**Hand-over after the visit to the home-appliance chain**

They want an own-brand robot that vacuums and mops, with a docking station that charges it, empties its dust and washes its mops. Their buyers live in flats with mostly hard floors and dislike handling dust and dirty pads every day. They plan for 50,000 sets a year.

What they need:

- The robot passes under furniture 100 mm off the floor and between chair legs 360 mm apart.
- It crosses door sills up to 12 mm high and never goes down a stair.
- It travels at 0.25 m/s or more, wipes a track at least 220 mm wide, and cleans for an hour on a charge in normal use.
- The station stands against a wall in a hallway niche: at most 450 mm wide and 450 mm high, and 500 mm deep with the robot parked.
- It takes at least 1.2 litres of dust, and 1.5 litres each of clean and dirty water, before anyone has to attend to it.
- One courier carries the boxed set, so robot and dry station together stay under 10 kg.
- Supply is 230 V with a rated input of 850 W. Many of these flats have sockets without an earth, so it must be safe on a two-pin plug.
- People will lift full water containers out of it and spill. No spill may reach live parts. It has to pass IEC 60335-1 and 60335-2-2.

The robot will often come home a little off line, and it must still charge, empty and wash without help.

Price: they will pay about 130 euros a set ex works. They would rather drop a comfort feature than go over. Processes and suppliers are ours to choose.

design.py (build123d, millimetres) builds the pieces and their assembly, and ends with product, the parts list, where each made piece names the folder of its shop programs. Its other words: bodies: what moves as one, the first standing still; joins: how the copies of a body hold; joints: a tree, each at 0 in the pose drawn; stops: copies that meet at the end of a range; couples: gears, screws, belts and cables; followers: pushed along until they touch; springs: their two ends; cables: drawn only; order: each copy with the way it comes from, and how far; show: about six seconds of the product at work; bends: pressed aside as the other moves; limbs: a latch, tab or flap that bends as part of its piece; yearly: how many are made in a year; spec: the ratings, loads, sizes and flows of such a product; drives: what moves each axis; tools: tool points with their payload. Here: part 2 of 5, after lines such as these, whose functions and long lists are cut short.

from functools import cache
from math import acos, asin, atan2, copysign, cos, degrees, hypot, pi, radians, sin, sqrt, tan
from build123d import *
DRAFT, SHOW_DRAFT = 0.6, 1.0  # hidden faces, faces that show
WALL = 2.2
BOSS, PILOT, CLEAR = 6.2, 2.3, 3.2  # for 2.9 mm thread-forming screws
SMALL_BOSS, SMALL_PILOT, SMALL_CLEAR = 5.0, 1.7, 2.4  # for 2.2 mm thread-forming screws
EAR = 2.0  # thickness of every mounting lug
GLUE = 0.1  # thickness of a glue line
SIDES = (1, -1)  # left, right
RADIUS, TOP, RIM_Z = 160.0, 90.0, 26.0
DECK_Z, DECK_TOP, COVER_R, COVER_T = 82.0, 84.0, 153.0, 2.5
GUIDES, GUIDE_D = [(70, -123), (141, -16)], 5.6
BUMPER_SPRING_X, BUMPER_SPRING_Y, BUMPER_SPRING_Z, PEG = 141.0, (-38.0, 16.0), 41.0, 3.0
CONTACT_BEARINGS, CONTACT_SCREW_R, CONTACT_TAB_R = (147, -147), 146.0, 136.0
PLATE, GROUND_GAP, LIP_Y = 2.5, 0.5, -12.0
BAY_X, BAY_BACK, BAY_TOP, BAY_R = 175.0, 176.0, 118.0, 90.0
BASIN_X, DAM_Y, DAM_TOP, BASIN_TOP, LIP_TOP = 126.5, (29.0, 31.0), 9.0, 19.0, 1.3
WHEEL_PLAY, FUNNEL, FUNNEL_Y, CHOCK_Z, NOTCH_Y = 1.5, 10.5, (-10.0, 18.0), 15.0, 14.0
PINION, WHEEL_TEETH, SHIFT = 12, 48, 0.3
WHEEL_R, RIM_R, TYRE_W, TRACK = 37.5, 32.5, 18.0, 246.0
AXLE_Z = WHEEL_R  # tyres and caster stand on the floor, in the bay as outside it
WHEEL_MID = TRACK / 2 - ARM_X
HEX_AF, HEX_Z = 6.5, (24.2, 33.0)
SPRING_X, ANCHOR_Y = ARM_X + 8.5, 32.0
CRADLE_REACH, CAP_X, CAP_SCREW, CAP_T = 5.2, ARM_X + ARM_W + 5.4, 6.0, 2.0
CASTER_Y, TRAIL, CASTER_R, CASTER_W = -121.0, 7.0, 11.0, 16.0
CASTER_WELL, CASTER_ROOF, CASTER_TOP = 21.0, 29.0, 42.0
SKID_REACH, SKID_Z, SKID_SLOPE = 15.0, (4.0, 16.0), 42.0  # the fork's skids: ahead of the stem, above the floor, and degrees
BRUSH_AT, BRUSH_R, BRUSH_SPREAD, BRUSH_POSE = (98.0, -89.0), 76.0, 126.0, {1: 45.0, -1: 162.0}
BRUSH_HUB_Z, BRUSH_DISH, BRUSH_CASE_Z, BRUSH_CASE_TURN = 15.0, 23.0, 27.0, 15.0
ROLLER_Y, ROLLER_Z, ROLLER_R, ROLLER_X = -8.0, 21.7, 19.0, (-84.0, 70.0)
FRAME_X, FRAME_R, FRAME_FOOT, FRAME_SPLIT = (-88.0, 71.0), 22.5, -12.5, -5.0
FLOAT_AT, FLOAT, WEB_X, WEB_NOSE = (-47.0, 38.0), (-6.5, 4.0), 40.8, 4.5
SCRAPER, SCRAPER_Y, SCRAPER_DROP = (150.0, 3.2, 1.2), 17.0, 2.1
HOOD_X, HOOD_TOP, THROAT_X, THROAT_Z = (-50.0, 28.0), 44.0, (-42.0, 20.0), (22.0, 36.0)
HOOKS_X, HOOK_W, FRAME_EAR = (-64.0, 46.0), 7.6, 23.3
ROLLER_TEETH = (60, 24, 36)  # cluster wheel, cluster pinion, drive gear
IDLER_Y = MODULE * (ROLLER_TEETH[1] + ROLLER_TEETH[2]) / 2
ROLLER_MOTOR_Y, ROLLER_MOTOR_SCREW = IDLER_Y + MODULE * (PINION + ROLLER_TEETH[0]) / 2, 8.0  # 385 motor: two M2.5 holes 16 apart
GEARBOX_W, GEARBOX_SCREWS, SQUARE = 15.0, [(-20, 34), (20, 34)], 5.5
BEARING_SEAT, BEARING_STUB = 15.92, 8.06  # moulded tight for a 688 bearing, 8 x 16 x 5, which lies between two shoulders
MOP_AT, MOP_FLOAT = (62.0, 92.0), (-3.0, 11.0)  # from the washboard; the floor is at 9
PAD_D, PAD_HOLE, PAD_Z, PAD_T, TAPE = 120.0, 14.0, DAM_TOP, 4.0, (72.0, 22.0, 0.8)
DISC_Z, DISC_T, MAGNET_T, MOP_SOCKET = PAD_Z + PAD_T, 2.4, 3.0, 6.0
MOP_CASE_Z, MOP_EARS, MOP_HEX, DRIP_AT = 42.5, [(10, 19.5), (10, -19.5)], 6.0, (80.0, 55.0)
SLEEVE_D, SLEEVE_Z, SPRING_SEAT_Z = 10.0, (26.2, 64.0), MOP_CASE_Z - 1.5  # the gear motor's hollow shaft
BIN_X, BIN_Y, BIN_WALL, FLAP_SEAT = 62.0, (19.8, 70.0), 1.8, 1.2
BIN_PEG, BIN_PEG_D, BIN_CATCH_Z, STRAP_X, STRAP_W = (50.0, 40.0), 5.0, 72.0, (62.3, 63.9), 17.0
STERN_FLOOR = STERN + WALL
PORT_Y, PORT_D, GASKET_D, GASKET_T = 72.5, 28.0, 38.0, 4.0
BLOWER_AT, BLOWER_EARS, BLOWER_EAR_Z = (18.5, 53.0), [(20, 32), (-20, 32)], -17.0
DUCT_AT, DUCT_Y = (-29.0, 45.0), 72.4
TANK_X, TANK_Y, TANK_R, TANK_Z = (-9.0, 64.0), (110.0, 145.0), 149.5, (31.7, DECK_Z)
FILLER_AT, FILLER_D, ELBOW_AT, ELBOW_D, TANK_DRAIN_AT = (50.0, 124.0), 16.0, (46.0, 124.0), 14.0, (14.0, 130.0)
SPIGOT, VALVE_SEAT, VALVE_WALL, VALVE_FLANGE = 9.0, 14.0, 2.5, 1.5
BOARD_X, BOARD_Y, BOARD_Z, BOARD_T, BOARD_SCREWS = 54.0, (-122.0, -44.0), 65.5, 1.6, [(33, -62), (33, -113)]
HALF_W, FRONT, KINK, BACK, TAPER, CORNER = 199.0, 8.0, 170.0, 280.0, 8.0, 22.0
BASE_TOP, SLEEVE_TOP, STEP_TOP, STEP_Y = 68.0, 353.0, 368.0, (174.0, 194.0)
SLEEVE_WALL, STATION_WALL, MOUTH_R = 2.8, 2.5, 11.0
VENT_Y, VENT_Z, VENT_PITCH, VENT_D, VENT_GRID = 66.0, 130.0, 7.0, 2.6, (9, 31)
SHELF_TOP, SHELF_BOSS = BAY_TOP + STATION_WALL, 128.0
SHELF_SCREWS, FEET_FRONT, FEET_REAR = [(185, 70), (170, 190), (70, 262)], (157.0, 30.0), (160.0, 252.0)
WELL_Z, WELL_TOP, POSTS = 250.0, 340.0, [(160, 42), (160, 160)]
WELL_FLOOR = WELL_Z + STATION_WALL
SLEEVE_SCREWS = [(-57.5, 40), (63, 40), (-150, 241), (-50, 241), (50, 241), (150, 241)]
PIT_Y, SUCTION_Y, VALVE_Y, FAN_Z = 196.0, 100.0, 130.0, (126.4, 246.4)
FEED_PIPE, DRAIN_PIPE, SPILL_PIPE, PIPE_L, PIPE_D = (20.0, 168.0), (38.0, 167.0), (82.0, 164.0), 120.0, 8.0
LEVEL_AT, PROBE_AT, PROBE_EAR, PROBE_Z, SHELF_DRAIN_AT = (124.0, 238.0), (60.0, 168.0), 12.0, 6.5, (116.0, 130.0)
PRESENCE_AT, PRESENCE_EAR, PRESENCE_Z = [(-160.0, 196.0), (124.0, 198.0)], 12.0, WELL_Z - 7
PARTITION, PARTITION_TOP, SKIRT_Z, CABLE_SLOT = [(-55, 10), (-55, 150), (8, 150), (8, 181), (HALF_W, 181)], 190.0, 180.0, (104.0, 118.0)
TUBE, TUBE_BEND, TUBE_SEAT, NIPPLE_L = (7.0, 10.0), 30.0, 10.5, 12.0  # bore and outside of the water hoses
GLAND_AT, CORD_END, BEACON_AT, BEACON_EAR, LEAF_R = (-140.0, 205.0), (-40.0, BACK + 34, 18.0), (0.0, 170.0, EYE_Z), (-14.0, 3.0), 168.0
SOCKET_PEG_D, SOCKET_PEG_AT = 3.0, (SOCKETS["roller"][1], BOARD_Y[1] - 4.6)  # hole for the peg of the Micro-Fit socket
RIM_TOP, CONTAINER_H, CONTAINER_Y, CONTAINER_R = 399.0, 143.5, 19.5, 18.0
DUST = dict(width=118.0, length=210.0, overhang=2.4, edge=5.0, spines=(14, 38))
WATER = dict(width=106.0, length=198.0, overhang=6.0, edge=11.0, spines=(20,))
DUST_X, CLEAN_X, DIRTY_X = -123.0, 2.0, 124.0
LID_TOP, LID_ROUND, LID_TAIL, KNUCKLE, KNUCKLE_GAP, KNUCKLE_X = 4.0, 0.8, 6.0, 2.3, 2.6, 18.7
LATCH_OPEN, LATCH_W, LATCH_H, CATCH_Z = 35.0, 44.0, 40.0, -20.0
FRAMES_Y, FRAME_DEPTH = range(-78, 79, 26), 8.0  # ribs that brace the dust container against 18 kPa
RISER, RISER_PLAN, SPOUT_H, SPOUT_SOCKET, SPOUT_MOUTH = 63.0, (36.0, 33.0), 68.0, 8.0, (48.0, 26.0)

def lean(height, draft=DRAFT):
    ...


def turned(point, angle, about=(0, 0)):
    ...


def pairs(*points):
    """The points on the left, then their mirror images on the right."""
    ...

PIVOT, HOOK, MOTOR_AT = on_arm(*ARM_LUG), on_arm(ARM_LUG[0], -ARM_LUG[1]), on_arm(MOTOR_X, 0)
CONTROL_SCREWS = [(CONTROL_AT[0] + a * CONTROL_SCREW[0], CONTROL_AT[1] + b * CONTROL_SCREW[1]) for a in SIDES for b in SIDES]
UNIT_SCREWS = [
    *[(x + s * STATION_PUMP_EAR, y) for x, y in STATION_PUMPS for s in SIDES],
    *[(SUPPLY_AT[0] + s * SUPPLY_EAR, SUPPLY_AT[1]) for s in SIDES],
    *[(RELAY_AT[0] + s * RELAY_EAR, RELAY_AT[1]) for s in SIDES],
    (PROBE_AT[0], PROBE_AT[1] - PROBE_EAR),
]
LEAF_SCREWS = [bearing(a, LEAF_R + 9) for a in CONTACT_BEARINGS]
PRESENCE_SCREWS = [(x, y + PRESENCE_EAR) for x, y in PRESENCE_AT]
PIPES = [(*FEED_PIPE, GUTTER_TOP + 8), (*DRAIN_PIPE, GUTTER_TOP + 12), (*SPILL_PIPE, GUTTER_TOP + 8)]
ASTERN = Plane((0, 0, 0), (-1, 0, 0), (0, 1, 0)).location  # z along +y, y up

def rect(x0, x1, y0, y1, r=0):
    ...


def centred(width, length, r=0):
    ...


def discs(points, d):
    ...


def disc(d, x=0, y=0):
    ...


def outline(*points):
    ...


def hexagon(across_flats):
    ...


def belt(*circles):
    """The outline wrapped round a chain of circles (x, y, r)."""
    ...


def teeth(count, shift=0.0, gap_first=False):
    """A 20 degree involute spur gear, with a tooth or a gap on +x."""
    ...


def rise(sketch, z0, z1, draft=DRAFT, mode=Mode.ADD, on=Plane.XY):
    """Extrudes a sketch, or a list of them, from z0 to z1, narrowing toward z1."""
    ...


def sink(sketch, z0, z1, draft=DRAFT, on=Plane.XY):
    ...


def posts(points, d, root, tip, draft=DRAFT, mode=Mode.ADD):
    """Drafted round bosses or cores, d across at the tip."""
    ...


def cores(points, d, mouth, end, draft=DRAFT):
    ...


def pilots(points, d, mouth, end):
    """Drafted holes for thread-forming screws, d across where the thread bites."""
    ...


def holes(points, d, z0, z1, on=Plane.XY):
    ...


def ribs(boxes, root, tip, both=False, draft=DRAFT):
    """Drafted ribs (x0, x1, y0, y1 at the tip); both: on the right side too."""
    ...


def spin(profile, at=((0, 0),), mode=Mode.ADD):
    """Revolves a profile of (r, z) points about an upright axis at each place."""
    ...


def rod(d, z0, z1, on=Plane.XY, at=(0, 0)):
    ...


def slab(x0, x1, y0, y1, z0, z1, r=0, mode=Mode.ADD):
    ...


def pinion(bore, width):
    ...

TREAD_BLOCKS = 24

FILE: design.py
@cache
def make_tyre():
    half, step = TYRE_W / 2, 360 / TREAD_BLOCKS
    with BuildPart() as tyre:
        rod(2 * WHEEL_R - 4, WHEEL_MID - half, WHEEL_MID + half)
        with BuildSketch() as block:
            add(disc(2 * WHEEL_R))
            add(outline((WHEEL_R - 3, -2.9), (WHEEL_R + 1, -2.5), (WHEEL_R + 1, 2.5), (WHEEL_R - 3, 2.9)), mode=Mode.INTERSECT)
        for s in SIDES:
            rise([Rot(Z=step * (k + (s > 0) / 2)) * block.sketch for k in range(TREAD_BLOCKS)], WHEEL_MID, WHEEL_MID + s * half, 0)
        spin([(0, WHEEL_MID - half), (RIM_R - 0.2, WHEEL_MID - half), (RIM_R, HEX_Z[1] + EAR), (RIM_R - 0.1, WHEEL_MID + half), (0, WHEEL_MID + half)], mode=Mode.SUBTRACT)
    return tyre.part


PIVOT_CAP = (8.0, 2 * CAP_SCREW + 8, 2.0)  # width, length and corner radius


@cache
def make_pivot_cap():
    """Bridges the outer end of the pivot pin, which the wheel's load lifts."""
    with BuildPart() as cap:
        rise(centred(*PIVOT_CAP), 0, CAP_T, 0)
        holes([(0, s * CAP_SCREW) for s in SIDES], CLEAR, 0, CAP_T)
    return cap.part


def coil(outer, wire, length):
    with BuildPart() as spring:
        rod(outer, 0, length)
        holes([(0, 0)], outer - 2 * wire, 0, length)
    return spring.part


SUSPENSION_SPRING = dict(outer=6.0, wire=0.6, length=round(ANCHOR_Y - GUIDE_D / 2 - 0.05 - HOOK[0] - 2, 1))
BUMPER_SPRING = dict(outer=4.0, wire=0.35, length=BUMPER_SPRING_Y[1] - BUMPER_SPRING_Y[0] - PEG - 0.1)
SPINDLE = dict(flange=12.5, flange_t=1.2, tip=5.0, tip_l=4.0, groove=4.0, groove_w=0.75)
FLANGE_Z = DISC_Z + MAGNET_T + MOP_SOCKET
MOP_SPRING = dict(outer=11.8, wire=0.7, length=round(SPRING_SEAT_Z - FLANGE_Z - SPINDLE["flange_t"], 1))


def make_suspension_spring():
    return coil(**SUSPENSION_SPRING)


def make_bumper_spring():
    return coil(**BUMPER_SPRING)


def make_mop_spring():
    return coil(**MOP_SPRING)


# Robot: caster and side brushes

FORK_Z = 2 * CASTER_R + 2


@cache
def make_caster_fork():
    """Origin on the floor under the stem. The cheeks run ahead of the roller as skids, which lift the nose onto a sill."""
    cheek, (low, high) = CASTER_W / 2 + 0.6, SKID_Z
    on_skid = lambda z: ((high - z) / tan(radians(SKID_SLOPE)) - SKID_REACH, z)
    with BuildPart() as fork:
        ribs([(cheek, cheek + WALL, -SKID_REACH, TRAIL + 4)], FORK_Z, low, both=True)
        sink(outline(on_skid(0), on_skid(FORK_Z), (on_skid(FORK_Z)[0], 0)), -20, 20, 0, Plane.YZ)
        fillet(fork.edges().filter_by(Axis.X).group_by(Axis.Z)[0].group_by(Axis.Y)[-1], CASTER_R - low)
        rod(2 * CASTER_WELL - 4, FORK_Z, FORK_Z + 2.4)
        posts([(0, 0)], 9, FORK_Z, CASTER_ROOF)
        holes([(0, 0)], 3.95, FORK_Z, CASTER_ROOF)
        holes([(TRAIL, CASTER_R)], 2.96, -20, 20, Plane.YZ)
    return fork.part


@cache
def make_caster_roller():
    half = CASTER_W / 2
    with BuildPart() as roller:
        with BuildSketch(Plane.XZ):
            with BuildLine():
                ThreePointArc((CASTER_R - 1.6, -half), (CASTER_R, 0), (CASTER_R - 1.6, half))
                Polyline((CASTER_R - 1.6, half), (1.6, half), (1.6, -half), (CASTER_R - 1.6, -half))
            make_face()
        revolve(axis=Axis.Z)
        for s in SIDES:
            spin([(3.6, s * half), (CASTER_R - 3.2, s * half), (CASTER_R - 3.3, s), (3.7, s)], mode=Mode.SUBTRACT)
    return roller.part


STEM = dict(d=4.0, head=7.0, head_t=1.3, length=CASTER_TOP - FORK_Z + 2.6, groove=3.2, groove_z=CASTER_TOP - FORK_Z + 0.15, groove_w=0.65)


@cache
def make_caster_stem():
    """Origin under the head."""
    r, top, low = STEM["d"] / 2, STEM["length"], STEM["groove_z"]
    with BuildPart() as stem:
        spin([(0, -STEM["head_t"]), (STEM["head"] / 2, -STEM["head_t"]), (STEM["head"] / 2, 0), (r, 0), (r, top - 0.4), (r - 0.4, top), (0, top)])
        spin([(STEM["groove"] / 2, low), (r, low), (r, low + STEM["groove_w"]), (STEM["groove"] / 2, low + STEM["groove_w"])], mode=Mode.SUBTRACT)
    return stem.part


TUFT_ROOT, TUFT_T, KNOT, BRUSH_CAP_T = (7.0, 15.0), 2.4, (2.0, 4.4), 1.6


@cache
def make_brush_hub():
    """Origin at its underside."""
    arms = [Rot(Z=a) for a in (0, BRUSH_SPREAD)]
    with BuildPart() as hub:
        spin([(0, 0), (5.6, 0), (5.5, 7), (0, 7)])
        rise([arm * rect(3, TUFT_ROOT[1], -3.5, 3.5, 1) for arm in arms], 0, TUFT_T + 1.6)
        sink([arm * rect(TUFT_ROOT[0], TUFT_ROOT[1] + 1, -1.4, 1.4) for arm in arms], 0, TUFT_T, 0)
        sink([arm * Pos(TUFT_ROOT[0] + KNOT[0] / 2, 0) * centred(KNOT[0] + 0.2, KNOT[1] + 0.2) for arm in arms], 0, TUFT_T, 0)
        sink(hexagon(6.2), 7, 2)
        holes([(0, 0)], CLEAR, 0, 2)
    return hub.part


@cache
def make_brush_cap():
    """Shuts the tufts' knots into the hub.."""
    with BuildPart() as cap:
        rise(disc(2 * TUFT_ROOT[1] - 1), 0, -BRUSH_CAP_T, 20)
        holes([(0, 0)], CLEAR, 0, -BRUSH_CAP_T)
    return cap.part


@cache
def make_tuft():
    """A bundle of nylon bristles, fused to a knot at its root."""
    rows = [(TUFT_ROOT[1] + 1, 0, 2.6), (24, -2.2, 3), (34, -7.4, 3.8), (46, -12.1, 4.8), (60, -14.5, 6), (BRUSH_R, -BRUSH_HUB_Z, 7.5)]
    with BuildPart() as tuft:
        loft([Plane.YZ.offset(r) * rect(-w / 2, w / 2, z, z + TUFT_T) for r, z, w in rows])
        slab(TUFT_ROOT[0], rows[0][0], -1.3, 1.3, 0, TUFT_T)
        slab(TUFT_ROOT[0], TUFT_ROOT[0] + KNOT[0], -KNOT[1] / 2, KNOT[1] / 2, 0, TUFT_T)
    return tuft.part


# Robot: roller unit. The frame and the guard have their origin on the roller's axis.


@cache
def make_roller_frame():
    left, right = FRAME_X
    pivot = (FLOAT_AT[0] - ROLLER_Y, FLOAT_AT[1] - ROLLER_Z)
    with BuildPart() as frame:
        rise(belt((0, 0, FRAME_R - 0.1), (0, FRAME_SPLIT, FRAME_R)), left, right, 0, on=Plane.YZ)
        slab(left, right, -30, 30, FRAME_SPLIT, -30, mode=Mode.SUBTRACT)
        rise(outline((-FRAME_R, FRAME_SPLIT), (FRAME_R, FRAME_SPLIT), (FRAME_R - 0.15, FRAME_FOOT), (0.15 - FRAME_R, FRAME_FOOT)), left, right, 0, on=Plane.YZ)
        rise(rect(*HOOD_X, -10, FRAME_R + 0.5, 2), FRAME_SPLIT, HOOD_TOP, SHOW_DRAFT)
        # pivot webs, whose noses are the lower stop, ledges for the guard's hooks, and screw ears
        ribs([(WEB_X - 1.3, WEB_X + 1.3, pivot[0] - WEB_NOSE, -12)], FRAME_SPLIT, pivot[1] + WEB_NOSE, both=True)
        rise([rect(x - 6, x + 6, -FRAME_R - 1, FRAME_R + 1) for x in HOOKS_X], FRAME_SPLIT, FRAME_SPLIT + 2, 0)
        rise(discs(pairs((FRAME_EAR, FRAME_SPLIT)), 6), right - 10, right, 0, on=Plane.YZ)
        # chamber, hood and throat
        with BuildPart(mode=Mode.SUBTRACT):
            rise(belt((0, 0, FRAME_R - 2.2), (0, FRAME_FOOT, FRAME_R - 1.95)), left + 1.8, right, 0, on=Plane.YZ)
            sink(outline((left + 1.8, FRAME_FOOT - 30), (left + 1.8, FRAME_FOOT), (left + 2.2, FRAME_R), (left, FRAME_R)), -30, 30, 0, Plane.XZ)
        sink(rect(HOOD_X[0] + 1.9, HOOD_X[1] - 1.9, -8.1, FRAME_R - 1.5, 1), FRAME_FOOT, HOOD_TOP - 2, SHOW_DRAFT)
        sink(rect(*THROAT_X, *THROAT_Z, 3), -FRAME_R - 1, -FRAME_R + 4, 0, Plane.XZ)
        sink(outline((-7.4, FRAME_FOOT), (7.4, FRAME_FOOT), (7.1, 7.1), (-7.1, 7.1)), left, left + 3, 0, Plane.YZ)
        holes([pivot], 3.96, -WEB_X - 3, WEB_X + 3, Plane.YZ)
        holes(pairs((FRAME_EAR, FRAME_SPLIT)), SMALL_PILOT, right, right - 8.5, Plane.YZ)
    return frame.part


HOOK_RAMP, GUARD_NOSE_Z = 0.3, FRAME_FOOT + 4


@cache
def make_roller_guard():
    """A skid whose nose rides up sills. The front hooks catch squarely; the rear ones are ramped at 60 degrees, so it pulls off by hand at the rear."""
    left, right = FRAME_X
    low, catch, stand = FRAME_FOOT - 2, FRAME_SPLIT + 2.05, FRAME_R + 1.2
    with BuildPart() as guard:
        edge = stand + 1.8
        nose, heel = (-edge - 5, GUARD_NOSE_Z), (-edge + 5, low)
        skid = [(-edge + 1.6, FRAME_FOOT), (nose[0] + 2, nose[1]), nose, (nose[0] + 0.1, nose[1] - 1), (-edge + 1, FRAME_FOOT - 1.2), heel]
        rise(outline(*skid, (edge - 2, low), (edge, low + 1), (edge, FRAME_FOOT)), left, right, 0, on=Plane.YZ)
        sink(Pos(sum(ROLLER_X) / 2, SCRAPER_Y + SCRAPER[2] / 2) * centred(SCRAPER[0] + 0.6, SCRAPER[2] + 2 * GLUE), low, low - SCRAPER_DROP + SCRAPER[1], 0)
        slab(ROLLER_X[0] + 1, ROLLER_X[1] - 1.4, -15.2, 15.2, low, FRAME_FOOT, 0.5, Mode.SUBTRACT)
        sink([rect(x - 4, x + 4, s * (stand - 2.2), s * stand) for x in HOOKS_X for s in SIDES], low, FRAME_FOOT, 0)
        hook = [(stand, FRAME_FOOT), (stand + 1.6, FRAME_FOOT), (stand + 1.4, catch + 3.2), (stand + 0.4, catch + 3.2), (stand - 0.8, catch + 1.1)]
        barbs = {1: [(stand - 0.8, catch + HOOK_RAMP), (stand - 0.1, catch - 0.1)], -1: [(stand - 0.8, catch), (stand - 0.1, catch)]}
        with BuildPart(mode=Mode.ADD):
            rise([outline(*[(s * y, z) for y, z in hook + barbs[s]]) for s in SIDES], left, right, 0, on=Plane.YZ)
            rise([rect(x - HOOK_W / 2, x + HOOK_W / 2, -30, 30) for x in HOOKS_X], FRAME_FOOT, 0, SHOW_DRAFT, Mode.INTERSECT)
        ribs([(left + 0.2, left + 1.6, -6.8, 6.8)], FRAME_FOOT, -7.1)
    return guard.part


def make_scraper():
    """The rubber lip behind the roller, which the head lies on."""
    return gasket(centred(*SCRAPER[:2]), None, SCRAPER[2])


def core_profile():
    """Outline of the roller's core along z, which runs from the idle end."""
    length = ROLLER_X[1] - ROLLER_X[0]
    return [(10.1, 0), (10.1 - lean(length - 3), length - 3), (7.2, length)]


@cache
def make_roller_core():
    length = ROLLER_X[1] - ROLLER_X[0]
    with BuildPart() as core:
        spin([(0, 0), *core_profile(), (0, length)])
        sink(disc(BEARING_SEAT + 2 * lean(4)), 0, 5)
        sink(disc(14.6), 5, length - 10.5)
        # the square socket flares, so that the roller tilts out of the frame
        sink(centred(SQUARE + 3.1, SQUARE + 3.1), length, length - 7, 10.5)
        sink(centred(SQUARE + 0.5, SQUARE + 0.5), length - 7, length - 10.5)
    return core.part


BLADES, BLADE_TWIST = 4, 36.0


@cache
def make_roller_blades():
    """Chevron rubber blades on a sleeve."""
    length = ROLLER_X[1] - ROLLER_X[0]
    with BuildPart() as blades:
        rod(23, 2, length - 2)
        blade = outline((10.6, -1), (ROLLER_R - 0.02, -0.6), (ROLLER_R - 0.02, 0.6), (10.6, 1)).face()
        half = Solid.extrude_linear_with_rotation(Pos(0, 0, length / 2) * Rot(Z=-BLADE_TWIST / 2) * blade, (0, 0, length / 2), (0, 0, length / 2 - 2.5), BLADE_TWIST)
        add([Rot(Z=360 * (k + 0.5) / BLADES) * h for k in range(BLADES) for h in (half, half.mirror(Plane.XY.offset(length / 2)))])
        spin([(0, 0), *core_profile(), (0, length)], mode=Mode.SUBTRACT)
    return blades.part


@cache
def make_roller_cap():
    """z runs from the idle end of the roller inward."""
    out = FRAME_X[0] - ROLLER_X[0]
    with BuildPart() as cap:
        rod(20, out + 2.4, -0.4)
        rise(centred(14, 14, 1), out + 2.4, out, 0)
        rod(10, -0.4, 0)
        rod(BEARING_STUB, 0, 5)
        cores([(0, 0)], 4.4, out, 3.4)
    return cap.part


def gearbox_plan(inset):
    return belt((0, 0, 14.4 - inset), (0, IDLER_Y, 21.3 - inset), (0, ROLLER_MOTOR_Y, 14.6 - inset))


def gearbox_ears():
    return [belt((x, y, 2.7), (x * 0.8, y - 1, 2.7)) for x, y in GEARBOX_SCREWS]


@cache
def make_roller_gear_case():
    """z runs outward along the roller's axis, y up."""
    with BuildPart() as case:
        with BuildSketch() as plate:
            Circle(FRAME_R)
            add(belt((-FRAME_EAR, FRAME_SPLIT, 3), (0, FRAME_SPLIT, FRAME_R - 4), (FRAME_EAR, FRAME_SPLIT, 3)))
            add(rect(-30, 30, FRAME_FOOT, -30), mode=Mode.SUBTRACT)
        rise(plate.sketch, 0, 2, 0)
        rise(gearbox_plan(0), 0, GEARBOX_W)
        rise(gearbox_ears(), 0, GEARBOX_W)
        sink(gearbox_plan(1.8), GEARBOX_W, 2)
        posts([(0, 0)], 19.6, 1, 5.8)
        posts([(0, IDLER_Y)], 6, 1, 5.8)
        holes([(0, 0)], BEARING_SEAT, 1, 6)
        holes([(0, 0)], 14.4, 0, 1)
        holes([(0, IDLER_Y)], 2.98, 1.8, 6)
        holes([(0, ROLLER_MOTOR_Y)], 10.1, 0, 2)
        holes(pairs((ROLLER_MOTOR_SCREW, ROLLER_MOTOR_Y)), 2.7, 0, 2)
        holes(pairs((FRAME_EAR, FRAME_SPLIT)), SMALL_CLEAR, 0, 2)
        pilots(GEARBOX_SCREWS, SMALL_PILOT, GEARBOX_W, 8)
        cores(GEARBOX_SCREWS, SMALL_CLEAR, 0, 8)
    return case.part


@cache
def make_roller_gear_cover():
    with BuildPart() as cover:
        rise([gearbox_plan(0.1), *gearbox_ears()], GEARBOX_W, GEARBOX_W + 1.6, 0)
        for tip in (GEARBOX_W - 0.3, GEARBOX_W + 2.1):
            posts([(0, IDLER_Y)], 6, GEARBOX_W + 1, tip)
        holes([(0, IDLER_Y)], 3.1, GEARBOX_W - 1, GEARBOX_W + 0.9)
        holes(GEARBOX_SCREWS, SMALL_CLEAR, GEARBOX_W, GEARBOX_W + 2)
    return cover.part


@cache
def make_roller_cluster_gear():
    with BuildPart() as gear:
        rise(teeth(ROLLER_TEETH[0], -SHIFT, True), 11, 14.5, 0)
        rise(teeth(ROLLER_TEETH[1]), 6, 11, 0)
        spin([(7, 14.5), (15, 14.5), (14.9, 13), (7.1, 13)], mode=Mode.SUBTRACT)
        spin([(3.1, 14.5), (5, 14.5), (4.9, 8), (3.2, 8)], mode=Mode.SUBTRACT)
        holes([(0, 0)], 3.2, 6, 14.5)
    return gear.part


@cache
def make_roller_drive_gear():
    with BuildPart() as gear:
        rise(teeth(ROLLER_TEETH[2], 0, True), 6.5, 10.5, 0)
        rod(10, 6, 6.5)
        rod(BEARING_STUB, 0, 6)
        rise(centred(SQUARE + 0.1, SQUARE + 0.1), 0, -11)
        cores([(0, 0)], 15.6, 10.5, 8.5)
        cores([(0, 0)], 2.6, 8.5, -9)
    return gear.part


@cache
def make_roller_pinion():
    return pinion(2.3, 4.2)


def gasket(outer, inner, thickness):
    with BuildPart() as ring:
        rise(outer, 0, thickness, 0)
        if inner is not None:
            sink(inner, 0, thickness, 0)
    return ring.part


THROAT_OPENING, BOOT_L, BOOT_FLARE = (THROAT_X[1] - THROAT_X[0], THROAT_Z[1] - THROAT_Z[0]), 6.3, 5.5


@cache
def make_throat_gasket():
    """A boot whose thin lip lies on the bin with under half a newton, so that the head's weight draws it along."""
    section = lambda z, grow: Pos(0, 0, z) * centred(*(size + 2 * grow for size in THROAT_OPENING), 3 + grow)
    with BuildPart() as boot:
        loft([section(0, 3), section(BOOT_L, 3 + BOOT_FLARE)])
        loft([section(1.2, 2.8), section(BOOT_L, 1.8 + BOOT_FLARE)], mode=Mode.SUBTRACT)
        sink(centred(*THROAT_OPENING, 3), 0, 1.2, 0)
    return boot.part


def make_port_gasket():
    return gasket(disc(GASKET_D), disc(PORT_D), GASKET_T)


# Robot: bin, duct, water and mops

FILTER = (50.0, 10.0, DECK_Z - STERN_FLOOR - BIN_WALL - 4.4)
FILTER_FRAME, FILTER_GASKET_T, FILTER_GAP, RAIL_TOP = 3.0, 3.0, 2.0, DECK_Z - 6
INLET_Z = 46.0  # where the throat stands when the head is on the floor
INLET_FLAP, OUTLET_FLAP, FLAP_T, FLAP_HEM = (68.0, 24.0, 2.0), 25.0, 1.0, 3.0


def on_bin(x, y, z, way):
    """A place on a drafted wall of the bin; y is the wall's at the rim, way is 1 for the rear wall."""
    return Pos(x, y - way * lean(DECK_Z - z, SHOW_DRAFT), z) * Rot(X=-way * SHOW_DRAFT)


BIN_INLET = on_bin(sum(THROAT_X) / 2, BIN_Y[0] + BIN_WALL + FLAP_SEAT, INLET_Z + 1.5, -1) * ASTERN
BIN_OUTLET = on_bin(DUCT_AT[0], BIN_Y[1] - FLAP_SEAT, DUCT_AT[1], 1) * ASTERN


def bin_plan(inset):
    return rect(-BIN_X + inset, BIN_X - inset, BIN_Y[0] + inset, BIN_Y[1] - inset, 8 - inset)


@cache
def make_bin():
    floor, back = STERN_FLOOR + BIN_WALL, BIN_Y[1] - BIN_WALL
    with BuildPart() as box:
        rise(bin_plan(0), DECK_Z, STERN_FLOOR, SHOW_DRAFT)
        chamfer(box.edges().group_by(Axis.Z)[0], 1.4)  # leads it past the gaskets
        rise(rect(DUCT_AT[0] - 21, BLOWER_AT[0] + 21, BIN_Y[1] - 4, BIN_Y[1]), DECK_Z, STERN_FLOOR + 1.5)  # a steeper land for the port gaskets
        sink(bin_plan(BIN_WALL), DECK_Z, floor, SHOW_DRAFT)
        with BuildPart(mode=Mode.ADD):  # seats of the flaps
            rise(bin_plan(1), DECK_Z, floor - 0.5, SHOW_DRAFT)
            sink(bin_plan(BIN_WALL + FLAP_SEAT), DECK_Z, STERN_FLOOR, SHOW_DRAFT)
            seats = [rect(THROAT_X[0] - 9, THROAT_X[1] + 9, BIN_Y[0], BIN_Y[0] + 8), rect(DUCT_AT[0] - 17, DUCT_AT[0] + 17, BIN_Y[1] - 8, BIN_Y[1])]
            rise(seats, STERN_FLOOR, INLET_Z + 16, mode=Mode.INTERSECT)
        sink(disc(OUTLET_FLAP + 1), 0, FLAP_SEAT + 1, 0, Plane(BIN_OUTLET))
        lip = back - lean(DECK_Z - floor, SHOW_DRAFT) - FILTER_GAP - FILTER[1] - lean(RAIL_TOP - floor)
        for s in SIDES:  # rails, which wedge the filter against its gasket
            x = BLOWER_AT[0] + s * (FILTER[0] / 2 + 1.4)
            ribs([(x - 0.6, x + 0.6, lip - 1, back), (*sorted((x + 0.6 * s, x - 4 * s)), lip - 1.2, lip)], floor - 1, RAIL_TOP)
        # catches for the lid's straps, and sockets for the pegs that draw the bin against the port gaskets
        ribs([(BIN_X - 1, BIN_X + 0.9, sum(BIN_Y) / 2 - 5, sum(BIN_Y) / 2 + 5)], DECK_Z, BIN_CATCH_Z, both=True)
        posts(pairs(BIN_PEG), BIN_PEG_D + 3.4, floor - 1, STERN_FLOOR + 9.2)
        cores(pairs(BIN_PEG), BIN_PEG_D + 0.2, STERN_FLOOR, STERN_FLOOR + 7.5)
        sink(rect(*THROAT_X, INLET_Z - 8, INLET_Z + 8, 3), -BIN_Y[0] + 1, -BIN_Y[0] - 5, 0, Plane.XZ)
        holes([BLOWER_AT], PORT_D, -back + 2, -BIN_Y[1] - 1, Plane.XZ)
        holes([DUCT_AT], OUTLET_FLAP - 5, -back + 3, -BIN_Y[1] - 1, Plane.XZ)
    return box.part


BIN_LIP = BIN_WALL + 1.6


@cache
def make_bin_seal():
    """A wedge round the lid's lip, squeezed by a fifth."""
    with BuildPart() as seal:
        rise(bin_plan(BIN_WALL - 0.4), DECK_Z, DECK_Z - 4, 10)
        sink(bin_plan(BIN_LIP), DECK_Z, DECK_Z - 4, SHOW_DRAFT)
    return seal.part


def strap_windows():
    return [rect(s * (BIN_X - 0.6), s * (STRAP_X[1] + 1), sum(BIN_Y) / 2 - 5.5, sum(BIN_Y) / 2 + 5.5) for s in SIDES]


@cache
def make_bin_lid():
    """A strap at each end snaps under a catch of the bin, so that the finger wells lift the whole bin."""
    wells, middle, end = pairs((14, 41)), sum(BIN_Y) / 2, BIN_CATCH_Z - 3
    with BuildPart() as lid:
        rise(bin_plan(0), DECK_Z, DECK_TOP, 0)
        slab(-STRAP_X[1], STRAP_X[1], middle - STRAP_W / 2, middle + STRAP_W / 2, DECK_Z, DECK_TOP)
        sides = [rect(s * STRAP_X[0], s * STRAP_X[1], middle - STRAP_W / 2, middle + STRAP_W / 2) for s in SIDES]
        rise(sides, DECK_Z, end)
        sink(strap_windows(), DECK_TOP, BIN_CATCH_Z - 0.1)
        sink([outline((s * STRAP_X[0], end + 2), (s * STRAP_X[0], end), (s * (STRAP_X[0] + 0.9), end)) for s in SIDES], -BIN_Y[1], -BIN_Y[0], 0, Plane.XZ)
        rise(bin_plan(BIN_LIP), DECK_Z, DECK_Z - 4, SHOW_DRAFT)
        sink(bin_plan(BIN_LIP + 1.5), DECK_Z - 4, DECK_Z)
        posts(wells, 21, DECK_Z, DECK_Z - 9.6, 2)
        cores(wells, 17.6, DECK_TOP, DECK_Z - 8, 2)
        ribs([(BLOWER_AT[0] - 10, BLOWER_AT[0] + 10, BIN_Y[1] - 10, BIN_Y[1] - 8.6)], DECK_Z, DECK_Z - 4.2)
    return lid.part


FILTER_GASKET = dict(thickness=FILTER_GASKET_T, outer=(FILTER[0], FILTER[2], 2.0), inner=(FILTER[0] - 2 * FILTER_FRAME, FILTER[2] - 2 * FILTER_FRAME, 1.0))


def make_filter_gasket():
    return gasket(centred(*FILTER_GASKET["outer"]), centred(*FILTER_GASKET["inner"]), FILTER_GASKET_T)


def make_inlet_flap():
    return gasket(centred(*INLET_FLAP), None, FLAP_T)


def make_outlet_flap():
    return gasket(disc(OUTLET_FLAP), None, FLAP_T)


DUCT_L, DUCT_BORE = RADIUS - DUCT_Y, 27.4


@cache
def make_dust_duct():
    """z runs from the bin to the stern."""
    with BuildPart() as duct:
        rod(GASKET_D, 0, 2)
        posts([(0, 0)], 31.4, 2, DUCT_L)
        cores([(0, 0)], DUCT_BORE, 0, DUCT_L)
        rise(disc(2 * RADIUS - 0.6, DUCT_AT[0], -DUCT_Y), -GASKET_D, GASKET_D, 0, Mode.INTERSECT, Plane.XZ)  # flush with the stern
    return duct.part


def tank_plan(inset):
    with BuildSketch() as plan:
        Circle(TANK_R - inset)
        add(rect(TANK_X[0] + inset, TANK_X[1] - inset, TANK_Y[0] + inset, TANK_Y[1] - inset), mode=Mode.INTERSECT)
        fillet(plan.vertices(), 6 - inset)
    return plan.sketch


@cache
def make_water_tank():
    """Lifts out through the deck and is filled at the tap; the valve in its floor shuts as it leaves the spigot."""
    low, high = TANK_Z
    with BuildPart() as tank:
        rise(tank_plan(0), high, low)
        chamfer(tank.edges().group_by(Axis.Z)[0], 1.4)
        sink(tank_plan(1.8), high, low + VALVE_WALL)
        holes([ELBOW_AT], VALVE_SEAT, low, low + VALVE_WALL)
    return tank.part


@cache
def make_tank_lid():
    top, wells = TANK_Z[1], [(TANK_X[0] + x, sum(TANK_Y) / 2) for x in (16, 37)]
    with BuildPart() as lid:
        rise(tank_plan(0), top, DECK_TOP, 0)
        rise(tank_plan(1.9), top, top - 2.5, SHOW_DRAFT)
        sink(tank_plan(3.3), top - 2.5, top)
        posts(wells, 19, top, top - 8.6, 2)
        cores(wells, 16, DECK_TOP, top - 7, 2)
        posts([FILLER_AT], FILLER_D + 3.2, top, top - 5)
        cores([FILLER_AT], FILLER_D, DECK_TOP, top - 5)
    return lid.part


@cache
def make_tank_plug():
    r = FILLER_D / 2
    with BuildPart() as plug:
        spin([(0, 2), (r + 3, 2), (r + 3, 0), (r + 0.25, 0), (r + 0.25, -5), (r - 0.5, -6), (r - 1.9, -6), (r - 2, 0), (0, 0)])
        holes([(0, 0)], 1.4, 0, 2)  # vent
    return plug.part

@cache
def make_mop_disc():
    """Origin on the pad. A magnet holds it on the spindle's hexagon, and it pulls off by hand for washing."""
    reach, top = hypot(DRIP_AT[0] - MOP_AT[0], DRIP_AT[1] - MOP_AT[1]), MAGNET_T + MOP_SOCKET - 0.3
    with BuildPart() as plate:
        rod(PAD_D - 14, 0, DISC_T)
        for r in (reach - 5, reach + 5):  # the gutter that leads drips to the pad
            spin([(r - 0.7, 1), (r + 0.7, 1), (r + 0.6, 4), (r - 0.6, 4)])
        rise([Rot(Z=a + 30) * rect(4, reach - 5, -0.7, 0.7) for a in range(0, 360, 60)], 1, 4)
        posts([(0, 0)], 11.6, 1, top)
        sink(hexagon(MOP_HEX + 0.35), top, MAGNET_T)
        sink(hexagon(MOP_HEX + 1.3), top, top - 0.8, 35)
        holes([(0, 0)], 6 + 2 * GLUE, 0, MAGNET_T)
        sink(disc(TAPE[0] + 0.6) - disc(TAPE[1] - 0.6), 0, TAPE[2] - 0.2, 0)
        holes([turned((reach, 0), a) for a in range(0, 360, 30)], 5, 0, DISC_T)
    return plate.part


SPINDLE_TOP = SLEEVE_Z[1] + MOP_FLOAT[1] - FLANGE_Z  # where the clip's groove starts


@cache
def make_mop_spindle():
    """Origin under the flange that the spring presses on. It slides in the gear motor's hollow shaft, and hangs on a DIN 6799 4 clip."""
    r, low, high = SPINDLE["tip"] / 2, SPINDLE_TOP - 1, SPINDLE_TOP + SPINDLE["tip_l"] - 1
    with BuildPart() as spindle:
        rise(hexagon(MOP_HEX), -MOP_SOCKET, low, 0)
        rod(SPINDLE["flange"], 0, SPINDLE["flange_t"])
        spin([(0, low), (r, low), (r, high - 0.4), (r - 0.4, high), (0, high)])
        spin([(SPINDLE["groove"] / 2, SPINDLE_TOP), (r, SPINDLE_TOP), (r, SPINDLE_TOP + SPINDLE["groove_w"]), (SPINDLE["groove"] / 2, SPINDLE_TOP + SPINDLE["groove_w"])], mode=Mode.SUBTRACT)
    return spindle.part


def make_mop_pad():
    return gasket(disc(PAD_D), disc(PAD_HOLE), PAD_T)


def strip(legs, bends, thickness, radius, width):
    """A bent strip, width along y. Its underside runs from the origin along +x; a positive bend folds up."""
    with BuildPart() as part:
        here, heading = (0, 0), 0
        for leg, bend in zip(legs, [*bends, 0]):
            place = Pos(*here) * Rot(Z=heading)
            rise(place * rect(0, leg, 0, thickness), -width / 2, width / 2, 0, on=Plane.XZ)
            here = turned((here[0] + leg, here[1]), heading, here)
            if bend:
                centre = turned((here[0], here[1] + (radius + thickness if bend > 0 else -radius)), heading, here)
                end = Plane.XZ * (place * Pos(leg, 0) * Rot(Y=90) * centred(width, thickness).moved(Pos(0, thickness / 2)))
                revolve(end, Axis((centre[0], 0, centre[1]), (0, -1 if bend > 0 else 1, 0)), abs(bend))
                here, heading = turned(here, bend, centre), heading + bend
    return part.part


TAB_W, TAB_L = 4.8, 11.0  # takes a 4.8 x 0.5 push-on receptacle
CHARGING_PLATE = dict(legs=(TAB_L, RADIUS - CONTACT_TAB_R - 1.4, 16.0), bends=(-90, -90), thickness=0.5, radius=0.5, width=12.0)
PLATE_SHOULDER, PLATE_HOLE = 1.5, CONTACT_SCREW_R - CONTACT_TAB_R - 0.5  # from the end of the first bend


@cache
def make_charging_plate():
    """Origin at the tab's tip; the tab runs along +x, and the top along -z."""
    top, bend = TAB_L + CHARGING_PLATE["radius"], CHARGING_PLATE["radius"]
    with BuildPart() as plate:
        add(strip(**CHARGING_PLATE))
        sink([rect(-1, top + 1, s * TAB_W / 2, s * CHARGING_PLATE["width"]) for s in SIDES], 1, -bend - PLATE_SHOULDER, 0)
        holes([(0, -bend - PLATE_HOLE)], CLEAR, TAB_L, top + 1, Plane.YZ)
    return plate.part


@cache
def make_main_board():
    with BuildPart() as board:
        rise(rect(-BOARD_X, BOARD_X, *BOARD_Y, 3), 0, BOARD_T, 0)
        holes(pairs(*BOARD_SCREWS), CLEAR, 0, BOARD_T)
        holes([SOCKET_PEG_AT], SOCKET_PEG_D, 0, BOARD_T)
    return board.part


# Station


def station_plan(z, inset=0):
    """The station's outline at height z."""
    d = inset + lean(z, SHOW_DRAFT)
    with BuildSketch() as plan:
        half = [(HALF_W - d, FRONT + d), (HALF_W - d, KINK), (HALF_W - TAPER - d * (1 - TAPER / (BACK - KINK)), BACK - d)]
        add(outline(*half, *[(-x, y) for x, y in half[::-1]]))
        fillet([v for v in plan.vertices() if abs(v.Y - KINK) > 1], CORNER - d)
        fillet([v for v in plan.vertices() if abs(v.Y - KINK) < 1], 200 - d)
    return plan.sketch


def bay_plan(grow):
    return rect(-BAY_X - grow, BAY_X + grow, -2 * BAY_R, BAY_BACK + grow, BAY_R + grow)


def pit_plan(grow):
    with BuildSketch() as plan:
        add(rect(DUCT_AT[0] - 21 - grow, DUCT_AT[0] + 21 + grow, BAY_BACK + 3.4 - min(grow, 1.9), PIT_Y + 17 + grow))
        fillet(plan.vertices().group_by(Axis.Y)[-1], 8 + grow)
    return plan.sketch


def cord_notch():
    return outline((GLAND_AT[0] - 5, 0), (GLAND_AT[0] + 5, 0), (GLAND_AT[0] + 4.5, 10), (GLAND_AT[0] - 4.5, 10))


BASE_INSET = SLEEVE_WALL + 0.3
DOCK_PORT, PIT_FLOOR = PORT_D + 4, DUCT_AT[1] - 19
BAY_LEAN = lean(BAY_TOP - PLATE)


@cache
def base_room(wall):
    """The hollow under the base's skin."""
    with BuildPart() as room:
        rise(station_plan(-1, wall), -1, BASE_TOP - wall, SHOW_DRAFT)
        rise(station_plan(BASE_TOP - wall, BASE_INSET + wall), BASE_TOP - wall, BAY_TOP - wall, SHOW_DRAFT)
        sink(bay_plan(wall + BAY_LEAN), BAY_TOP, -2)
    return room.part


TYRE_X = (TRACK - TYRE_W) / 2, (TRACK + TYRE_W) / 2


@cache
def ramp(wall):
    """The 11 degree slope that lifts the pads onto the basin's dam, or the hollow under it. The pads turn as they climb it, so their friction acts sideways."""
    slope, side = (DAM_TOP - LIP_TOP) / (DAM_Y[0] - LIP_Y), TYRE_X[0] - 2 - wall
    with BuildPart() as wedge:
        half = [(side - 6, LIP_Y - 1), (side, NOTCH_Y + 1), (side, DAM_Y[1] - wall)]
        rise(outline(*half, *[(-x, y) for x, y in half[::-1]]), GROUND_GAP - 0.4 * bool(wall), DAM_TOP - wall)
        sink(outline((LIP_Y - 2, LIP_TOP - wall - 2 * slope), (DAM_Y[0], DAM_TOP - wall), (LIP_Y - 2, DAM_TOP)), -HALF_W, HALF_W, 0, Plane.YZ)
        slab(-HALF_W, HALF_W, LIP_Y - 2, LIP_Y, 0, DAM_TOP, mode=Mode.SUBTRACT)
    return wedge.part


@cache
def make_base():
    guide, chock_y = TYRE_X[1] + WHEEL_PLAY, sqrt(WHEEL_R**2 - (AXLE_Z - CHOCK_Z) ** 2)
    on_chock = lambda z: (chock_y + (z - CHOCK_Z) * (AXLE_Z - CHOCK_Z) / chock_y, z)
    with BuildPart() as base:
        rise(station_plan(GROUND_GAP), GROUND_GAP, BASE_TOP, SHOW_DRAFT)
        rise(station_plan(BASE_TOP, BASE_INSET), BASE_TOP, BAY_TOP, SHOW_DRAFT)
        sink(bay_plan(BAY_LEAN), BAY_TOP, PLATE)
        with BuildPart(mode=Mode.ADD):  # the lip in front of the bay
            rise(rect(-BAY_X - 14, BAY_X + 14, LIP_Y, FRONT + 34, 20), GROUND_GAP, PLATE, 0)
            sink(outline((LIP_Y, LIP_TOP), (LIP_Y + 7, PLATE), (LIP_Y, PLATE)), -HALF_W, HALF_W, 0, Plane.YZ)
        # The basin, 0.23 litres. The tyres stop on the sloped ends of its side walls, which turns the robot square
        with BuildPart(mode=Mode.ADD):
            ribs([(BASIN_X + 0.2, BASIN_X + 2.4, NOTCH_Y, BAY_BACK - 8)], PLATE - 1, BASIN_TOP, both=True)
            sink(outline((0, 0), on_chock(0), on_chock(BASIN_TOP + 1), (0, BASIN_TOP + 1)), -HALF_W, HALF_W, 0, Plane.YZ)
        ribs([(TYRE_X[0] - 4, BASIN_X + 1, DAM_Y[0] + 0.1, DAM_Y[1] - 0.2)], PLATE - 1, DAM_TOP, both=True)
        add(base_room(STATION_WALL), mode=Mode.SUBTRACT)
        # notches in which the tyres stay on the floor, the ramp between them, and guides that catch the tyres 12 off their line
        notch = [(TYRE_X[0] - 9, LIP_Y - 1), (guide + 0.5, LIP_Y - 1), (guide + 0.5, NOTCH_Y), (TYRE_X[0] - 3, NOTCH_Y)]
        sink([outline(*[(s * x, y) for x, y in notch]) for s in SIDES], PLATE, 0)
        add(ramp(0))
        add(ramp(WALL), mode=Mode.SUBTRACT)
        funnel = [(guide + FUNNEL, FUNNEL_Y[0]), (guide + FUNNEL + 2.4, FUNNEL_Y[0]), (guide + 2, FUNNEL_Y[1] + 0.5), (guide + 0.1, FUNNEL_Y[1] + 0.5)]
        rise([outline(*[(s * x, y) for x, y in funnel]) for s in SIDES], PLATE - 1.5, PLATE + 7)
        ribs([(guide + 0.1, guide + 2.3, FUNNEL_Y[1], DAM_Y[1])], PLATE - 1.5, PLATE + 7, both=True)
        # dust pit, foot seats and screw bosses
        rise(pit_plan(STATION_WALL), BAY_TOP - 1, PIT_FLOOR - STATION_WALL)
        sink(pit_plan(0), BAY_TOP, PIT_FLOOR)
        holes([DUCT_AT], DOCK_PORT, -BAY_BACK + 1, -BAY_BACK - 10, Plane.XZ)
        posts(pairs(FEET_REAR), 17, BAY_TOP - 1, 2)
        cores(pairs(FEET_REAR), 12.4, BAY_TOP, 2 + STATION_WALL)
        posts(pairs(FEET_FRONT), 19, PLATE - 1, PLATE + 1.5)
        holes(pairs(FEET_FRONT), 14.6, 0, 2)
        posts(pairs(*SHELF_SCREWS), BOSS, BAY_TOP - 1, BAY_TOP - 9)
        pilots(pairs(*SHELF_SCREWS), PILOT, BAY_TOP, BAY_TOP - 9)
        holes([GLAND_AT], 25, BAY_TOP, BAY_TOP - STATION_WALL)
        sink(cord_notch(), -BACK + 5, -BACK - 1, 0, Plane.XZ)
    return base.part


FAN_AT, HOSE_D, HOSE_SOCKET = (DUST_X, SUCTION_Y), 36.0, 35.2
PIT_GASKET, PIT_GASKET_SEAT = dict(thickness=2.0, outer=(50.0, 41.0, 3.0), inner=HOSE_D - 5), 1.4
BEACON = Pos(*BEACON_AT)


def hose_socket(at, z, way):
    """Adds a socket that grips the dust hose, with a lead-in."""
    mouth = z + 14 * way
    posts([at], HOSE_D + 4.4, z, mouth)
    cores([at], HOSE_SOCKET, mouth, z)
    sink(disc(HOSE_D + 2, *at), mouth, mouth - 3 * way, 25)


def make_pit_gasket():
    return gasket(centred(*PIT_GASKET["outer"]), disc(PIT_GASKET["inner"]), PIT_GASKET["thickness"])


def partition(shift):
    """The tips of the wall between the wet side and the dry, so far toward the wet side."""
    corners = [(x + shift, y - shift) for x, y in PARTITION]
    return [(x0 - 0.7, x1 + 0.7, y0 - 0.7, y1 + 0.7) for (x0, y0), (x1, y1) in zip(corners, corners[1:])]


BEACON_SCREW = (BEACON_AT[0] + BEACON_EAR[0], BEACON_AT[1])


@cache
def make_shelf():
    """The bay's ceiling. Pumps and hoses stand on its wet side, which drains into the basin."""
    pit, pipes = (DUCT_AT[0], PIT_Y), [p[:2] for p in PIPES]
    screws = UNIT_SCREWS + CONTROL_SCREWS + LEAF_SCREWS
    with BuildPart() as shelf:
        rise(station_plan(BAY_TOP, BASE_INSET), BAY_TOP, BAY_TOP + 14, SHOW_DRAFT)
        sink(station_plan(BAY_TOP + 14, BASE_INSET + 1.8), BAY_TOP + 14, SHELF_TOP, SHOW_DRAFT)
        ribs([(-HALF_W + 6.5, HALF_W - 6.5, 26, 27.6), (-54.5, 127, 104, 105.6), (126, 127.6, 27, 225)], BAY_TOP + 1, SHELF_TOP + 6)
        with BuildPart(mode=Mode.ADD):
            ribs(partition(0), BAY_TOP + 1, PARTITION_TOP, draft=0.5)
            rise(station_plan(BAY_TOP, BASE_INSET + 0.8), BAY_TOP, PARTITION_TOP, SHOW_DRAFT, Mode.INTERSECT)
            sink(rect(*CABLE_SLOT, PARTITION[-1][1] - 4, PARTITION[-1][1] + 4), PARTITION_TOP, SHELF_TOP + 14)
        rise([Rot(Z=a) * rect(-7.8, 7.8, -LEAF_R - 4.8, -LEAF_R + 10.8, 2.8) for a in CONTACT_BEARINGS], BAY_TOP + 1, SHELF_TOP + 5)
        posts(pairs(*POSTS), 14, BAY_TOP + 1, WELL_Z - 9)
        posts(pairs(*POSTS), BOSS + 1, WELL_Z - 10, WELL_Z)
        cores(pairs(*POSTS), 10, BAY_TOP, WELL_Z - 11.5)
        pilots(pairs(*POSTS), PILOT, WELL_Z, WELL_Z - 9)
        posts([FAN_AT], 54, BAY_TOP + 1, SHELF_TOP + 14)
        cores([FAN_AT], 50.1, SHELF_TOP + 14, SHELF_TOP)
        hose_socket(pit, SHELF_TOP, 1)
        holes([pit], PIT_GASKET["inner"], BAY_TOP, SHELF_TOP)
        sink(Pos(*pit) * centred(*(size + 0.6 for size in PIT_GASKET["outer"])), BAY_TOP, BAY_TOP + PIT_GASKET_SEAT)
        posts(pipes, PIPE_D + 4, BAY_TOP + 1, SHELF_TOP + 4)
        holes(pipes, PIPE_D + 2 * GLUE, BAY_TOP, SHELF_TOP + 4)
        posts(screws, BOSS, BAY_TOP + 1, SHELF_BOSS)
        pilots(UNIT_SCREWS + CONTROL_SCREWS, PILOT, SHELF_BOSS, BAY_TOP + 1)
        pilots(LEAF_SCREWS, PILOT, SHELF_BOSS, BAY_TOP)
        posts([BEACON_SCREW], 7.2, BAY_TOP, BEACON_AT[2] + BEACON_EAR[1] + EAR)
        cores([BEACON_SCREW], 4, SHELF_TOP, BEACON_AT[2] + BEACON_EAR[1] + 10)
        holes([BEACON_SCREW], SMALL_PILOT, BEACON_AT[2] + BEACON_EAR[1] + EAR, BEACON_AT[2] + BEACON_EAR[1] + 8.5)
        sink([Rot(Z=a) * rect(-6, 6, -LEAF_R - 3, -LEAF_R + 9, 1) for a in CONTACT_BEARINGS], SHELF_BOSS, BAY_TOP)
        holes([BEACON_AT[:2]], 9, BAY_TOP, SHELF_TOP)
        holes([PROBE_AT, SHELF_DRAIN_AT], 10.4, BAY_TOP, SHELF_TOP)
        holes(pairs(*SHELF_SCREWS), CLEAR, BAY_TOP, SHELF_TOP)
        holes([GLAND_AT], 12.3, BAY_TOP, SHELF_TOP)  # M12 cable gland
    return shelf.part


CONTAINERS = [(DUST_X, DUST), (CLEAN_X, WATER), (DIRTY_X, WATER)]
WATER_PORTS = [(CLEAN_X, VALVE_Y), (DIRTY_X, VALVE_Y)]
CONTAINER_FLOOR = RIM_TOP - CONTAINER_H
DAM_X, NIPPLES = SLEEVE_SCREWS[0][0], WATER_PORTS + [SPILL_PIPE]
FLANGE_X, FLANGE_Y = 162.0, (CONTAINER_Y + DUST["length"] - 4, SLEEVE_SCREWS[-1][1] + 9)


def grille(x, y):
    """Slots over the motor's inlet, too narrow for a finger."""
    return [rect(x + u - 2.4, x + u + 2.4, y - h, y + h, 2) for u, h in ((-9.6, 7), (-3.2, 12.5), (3.2, 12.5), (9.6, 7))]


def well_plan(grow):
    d = lean(RIM_TOP - WELL_TOP, SHOW_DRAFT) - 0.6 - grow
    x = DUST["width"] / 2 - DUST_X - d
    return rect(-x, x, CONTAINER_Y + d, CONTAINER_Y + DUST["length"] - d, CONTAINER_R - d)


@cache
def make_well():
    """The tub that the three containers stand in.."""
    inlet = (DUST_X, PIT_Y)
    with BuildPart() as well:
        rise(well_plan(WALL), WELL_TOP, WELL_Z, SHOW_DRAFT)
        slab(-FLANGE_X, FLANGE_X, *FLANGE_Y, WELL_TOP - STATION_WALL, WELL_TOP, 5)
        with BuildPart(mode=Mode.ADD):  # a curb leads what runs down the sleeve's screws back into the tub
            rise(rect(-FLANGE_X, FLANGE_X, FLANGE_Y[0] - 10, FLANGE_Y[1], 5), WELL_TOP, WELL_TOP + 3)
            sink(rect(1.7 - FLANGE_X, FLANGE_X - 1.7, FLANGE_Y[0] - 20, FLANGE_Y[1] - 1.7, 3.3), WELL_TOP + 3, WELL_TOP)
            sink(rect(-HALF_W, HALF_W, 0, FLANGE_Y[0] + 4), WELL_TOP + 3, WELL_TOP)
        with BuildPart(mode=Mode.ADD):  # the skirt laps the shelf's wall on its wet side
            ribs(partition(4.5), WELL_Z + 1, SKIRT_Z, draft=0.5)
            rise(well_plan(-2), WELL_Z + 1, SKIRT_Z, mode=Mode.INTERSECT)
        sink(well_plan(0), WELL_TOP, WELL_FLOOR, SHOW_DRAFT)
        posts(SLEEVE_SCREWS[:2], 10.4, WELL_Z + 1, WELL_TOP)
        posts(SLEEVE_SCREWS[2:] + [LEVEL_AT], BOSS, WELL_TOP - 1, WELL_TOP - 10.5)
        posts(PRESENCE_SCREWS, SMALL_BOSS, WELL_Z + 1, PRESENCE_Z + EAR)
        ribs([(x + s * 27 - 0.8, x + s * 27 + 0.8, 34, 208) for x, _ in CONTAINERS for s in SIDES], WELL_Z + 1, CONTAINER_FLOOR)
        edges = [x + s * (size["width"] / 2 - lean(CONTAINER_H - 10, SHOW_DRAFT) + 1.4) for (x, size), ways in zip(CONTAINERS, ((1,), SIDES, SIDES)) for s in ways]
        ribs([(x - 0.8, x + 0.8, 70, 150) for x in edges], WELL_Z + 1, CONTAINER_FLOOR + 10)
        end = CONTAINER_Y + WATER["length"] - lean(CONTAINER_H - 10, SHOW_DRAFT) + 0.6
        ribs([(x - 20, x + 20, end, end + 1.6) for x, _ in WATER_PORTS], WELL_Z + 1, CONTAINER_FLOOR + 10)
        # a dam keeps spilt water from the motor, and collars keep it from the screw holes
        ribs([(DAM_X - 0.8, DAM_X + 0.8, CONTAINER_Y + 1, CONTAINER_Y + DUST["length"] - 1)], WELL_Z + 1, WELL_FLOOR + 20)
        spin([(4, WELL_Z + 1), (5.6, WELL_Z + 1), (5.5, CONTAINER_FLOOR - 0.3), (4.1, CONTAINER_FLOOR - 0.3)], POSTS)
        # hose socket, seat of the motor's seal, the tanks' spigots and the drain for spills
        hose_socket(inlet, WELL_Z, -1)
        posts([FAN_AT], 74, WELL_Z, WELL_Z - 3)
        cores([FAN_AT], 70.2, WELL_Z - 3, WELL_Z)
        holes([inlet], PORT_D, WELL_Z, WELL_FLOOR)
        sink(grille(*FAN_AT), WELL_Z, WELL_FLOOR, 0)
        spin([(0, WELL_FLOOR), (SPIGOT / 2 + 0.1, WELL_FLOOR), (SPIGOT / 2, WELL_FLOOR + 8), (SPIGOT / 2 - 0.8, WELL_FLOOR + 10), (0, WELL_FLOOR + 10)], WATER_PORTS)
        r, end = PIPE_D / 2, WELL_Z - NIPPLE_L  # the bead keeps the hose's clip from creeping off
        spin([(0, WELL_Z), (r + 0.1, WELL_Z), (r, end + 3), (r + 0.2, end + 2.6), (r - 0.5, end), (0, end)], NIPPLES)
        cores(WATER_PORTS, 5, WELL_FLOOR + 10, end)
        cores([SPILL_PIPE], 5.2, WELL_FLOOR, end)
        cores(SLEEVE_SCREWS[:2], 7, WELL_Z, WELL_TOP - 9)
        pilots(SLEEVE_SCREWS + [LEVEL_AT], PILOT, WELL_TOP, WELL_TOP - 9)
        holes(PRESENCE_SCREWS, SMALL_PILOT, PRESENCE_Z + EAR, WELL_Z + 0.8)
        holes(pairs(*POSTS), CLEAR, WELL_Z, WELL_FLOOR)
    return well.part


@cache
def sleeve_body(inset):
    with BuildPart() as body:
        rise(station_plan(BASE_TOP - inset, inset), BASE_TOP - inset, STEP_TOP - inset, SHOW_DRAFT)
        low, high = (y + inset / 3 for y in STEP_Y)
        with BuildSketch() as step:
            add(outline((0, SLEEVE_TOP - inset), (low, SLEEVE_TOP - inset), (high + (high - low) / 3, STEP_TOP - inset + 5), (0, STEP_TOP + 5)))
            fillet([v for v in step.vertices() if abs(v.X - low) < 0.1], 8 + inset)
        sink(step.sketch, -HALF_W, HALF_W, 0, Plane.YZ)
    return body.part


def mouth():
    with BuildSketch() as sketch:
        add(outline((-BAY_X - 0.6, BASE_TOP - 5), (BAY_X + 0.6, BASE_TOP - 5), (BAY_X, BAY_TOP), (-BAY_X, BAY_TOP)))
        fillet(sketch.vertices().group_by(Axis.Y)[-1], MOUTH_R)
    return sketch.sketch


@cache
def make_sleeve():
    vents = [(VENT_Y + VENT_PITCH * (i + j % 2 / 2), VENT_Z + VENT_PITCH * j / 2) for i in range(VENT_GRID[0]) for j in range(VENT_GRID[1])]
    shrunk = lean(RIM_TOP - STEP_TOP, SHOW_DRAFT) - 0.4
    with BuildPart() as sleeve:
        add(sleeve_body(0))
        add(sleeve_body(SLEEVE_WALL), mode=Mode.SUBTRACT)
        sink(mouth(), -FRONT + 1, -FRONT - 9, 0, Plane.XZ)
        sink([Pos(x, CONTAINER_Y + size["length"] / 2) * container_plan(size, shrunk) for x, size in CONTAINERS], SLEEVE_TOP - SLEEVE_WALL - 0.1, STEP_TOP + 1, 0)
        # sunk screw seats between and behind the containers
        for seats, roof in ((SLEEVE_SCREWS[:2], SLEEVE_TOP), (SLEEVE_SCREWS[2:], STEP_TOP)):
            posts(seats, 10, roof - 1, WELL_TOP)
            cores(seats, 6.6, roof, WELL_TOP + EAR)
        holes(SLEEVE_SCREWS, CLEAR, WELL_TOP, WELL_TOP + EAR)
        holes(vents, VENT_D, -HALF_W, -HALF_W + 9, Plane.YZ)
    return sleeve.part


# Containers and lids have their origin in the middle of the rim, which is level with their pins.


def container_plan(size, inset):
    return centred(size["width"] - 2 * inset, size["length"] - 2 * inset, CONTAINER_R - inset)


def latch_y(size):
    return -size["length"] / 2 - size["overhang"] - KNUCKLE_GAP


def hinge_y(size):
    return size["length"] / 2 + LID_TAIL + KNUCKLE_GAP


def port_y(size, y):
    return y - CONTAINER_Y - size["length"] / 2


def lid_swing(size):
    """How far the lid swings back, until it lies on the sleeve's rear edge."""
    out, down = BACK - lean(STEP_TOP, SHOW_DRAFT) - CONTAINER_Y - size["length"] / 2 - hinge_y(size), RIM_TOP - STEP_TOP
    return round(180 + degrees(atan2(down, out) - asin(LID_TOP / hypot(out, down))) - 0.05, 1)


def magnet_at(size):
    """The place in a container's floor that lies over its presence sensor."""
    (x, y), middle = (PRESENCE_AT[0], DUST_X) if size is DUST else (PRESENCE_AT[1], DIRTY_X)
    return x - middle, port_y(size, y)


def container(size):
    """Adds the tub with its catch, its hinge arms and its magnet's pocket."""
    back, hinge = size["length"] / 2, hinge_y(size)
    rise(container_plan(size, 0), 0, -CONTAINER_H, SHOW_DRAFT)
    fillet(BuildPart._get_context().edges().group_by(Axis.Z)[0], 2.4)
    rise([rect(s * 2.6, s * 5.2, latch_y(size) - 2.3, -back + 1.5) for s in SIDES], 0, CATCH_Z)
    # hinge arms, with gussets under them and a web between
    for s in SIDES:
        arm = [outline((back - 1, 0), (back - 1, -2), (hinge, -2), (hinge, 0)), disc(2 * KNUCKLE, hinge, 0)]
        rise(arm, s * (KNUCKLE_X + 0.3), s * (LATCH_W / 2), 0, on=Plane.YZ)
    with BuildPart(mode=Mode.ADD):
        ribs([(KNUCKLE_X + 0.6, LATCH_W / 2 - 0.3, back - 1, hinge + 1)], -1.5, -16, both=True)
        sink(outline((back - 1.5, -17), (hinge + 0.5, -1.5), (hinge + 3, -1.5), (hinge + 3, -17)), -LATCH_W, LATCH_W, 0, Plane.YZ)
    rise(rect(-KNUCKLE_X - 1, KNUCKLE_X + 1, back - 1, hinge - KNUCKLE - 0.6), 0, -STATION_WALL)
    holes([(hinge, 0)], 2.2, -LATCH_W, LATCH_W, Plane.YZ)
    sink(container_plan(size, STATION_WALL), 0, STATION_WALL - CONTAINER_H, SHOW_DRAFT)
    posts([magnet_at(size)], 10, 1 - CONTAINER_H, MAGNET_T + 2 - CONTAINER_H)
    holes([magnet_at(size)], 6 + 2 * GLUE, -CONTAINER_H, MAGNET_T - CONTAINER_H)


FRAME_EDGE = DUST["width"] / 2 - STATION_WALL - FRAME_DEPTH


def riser_plan(grow):
    return centred(*(size + 2 * grow for size in RISER_PLAN), 3 + grow)
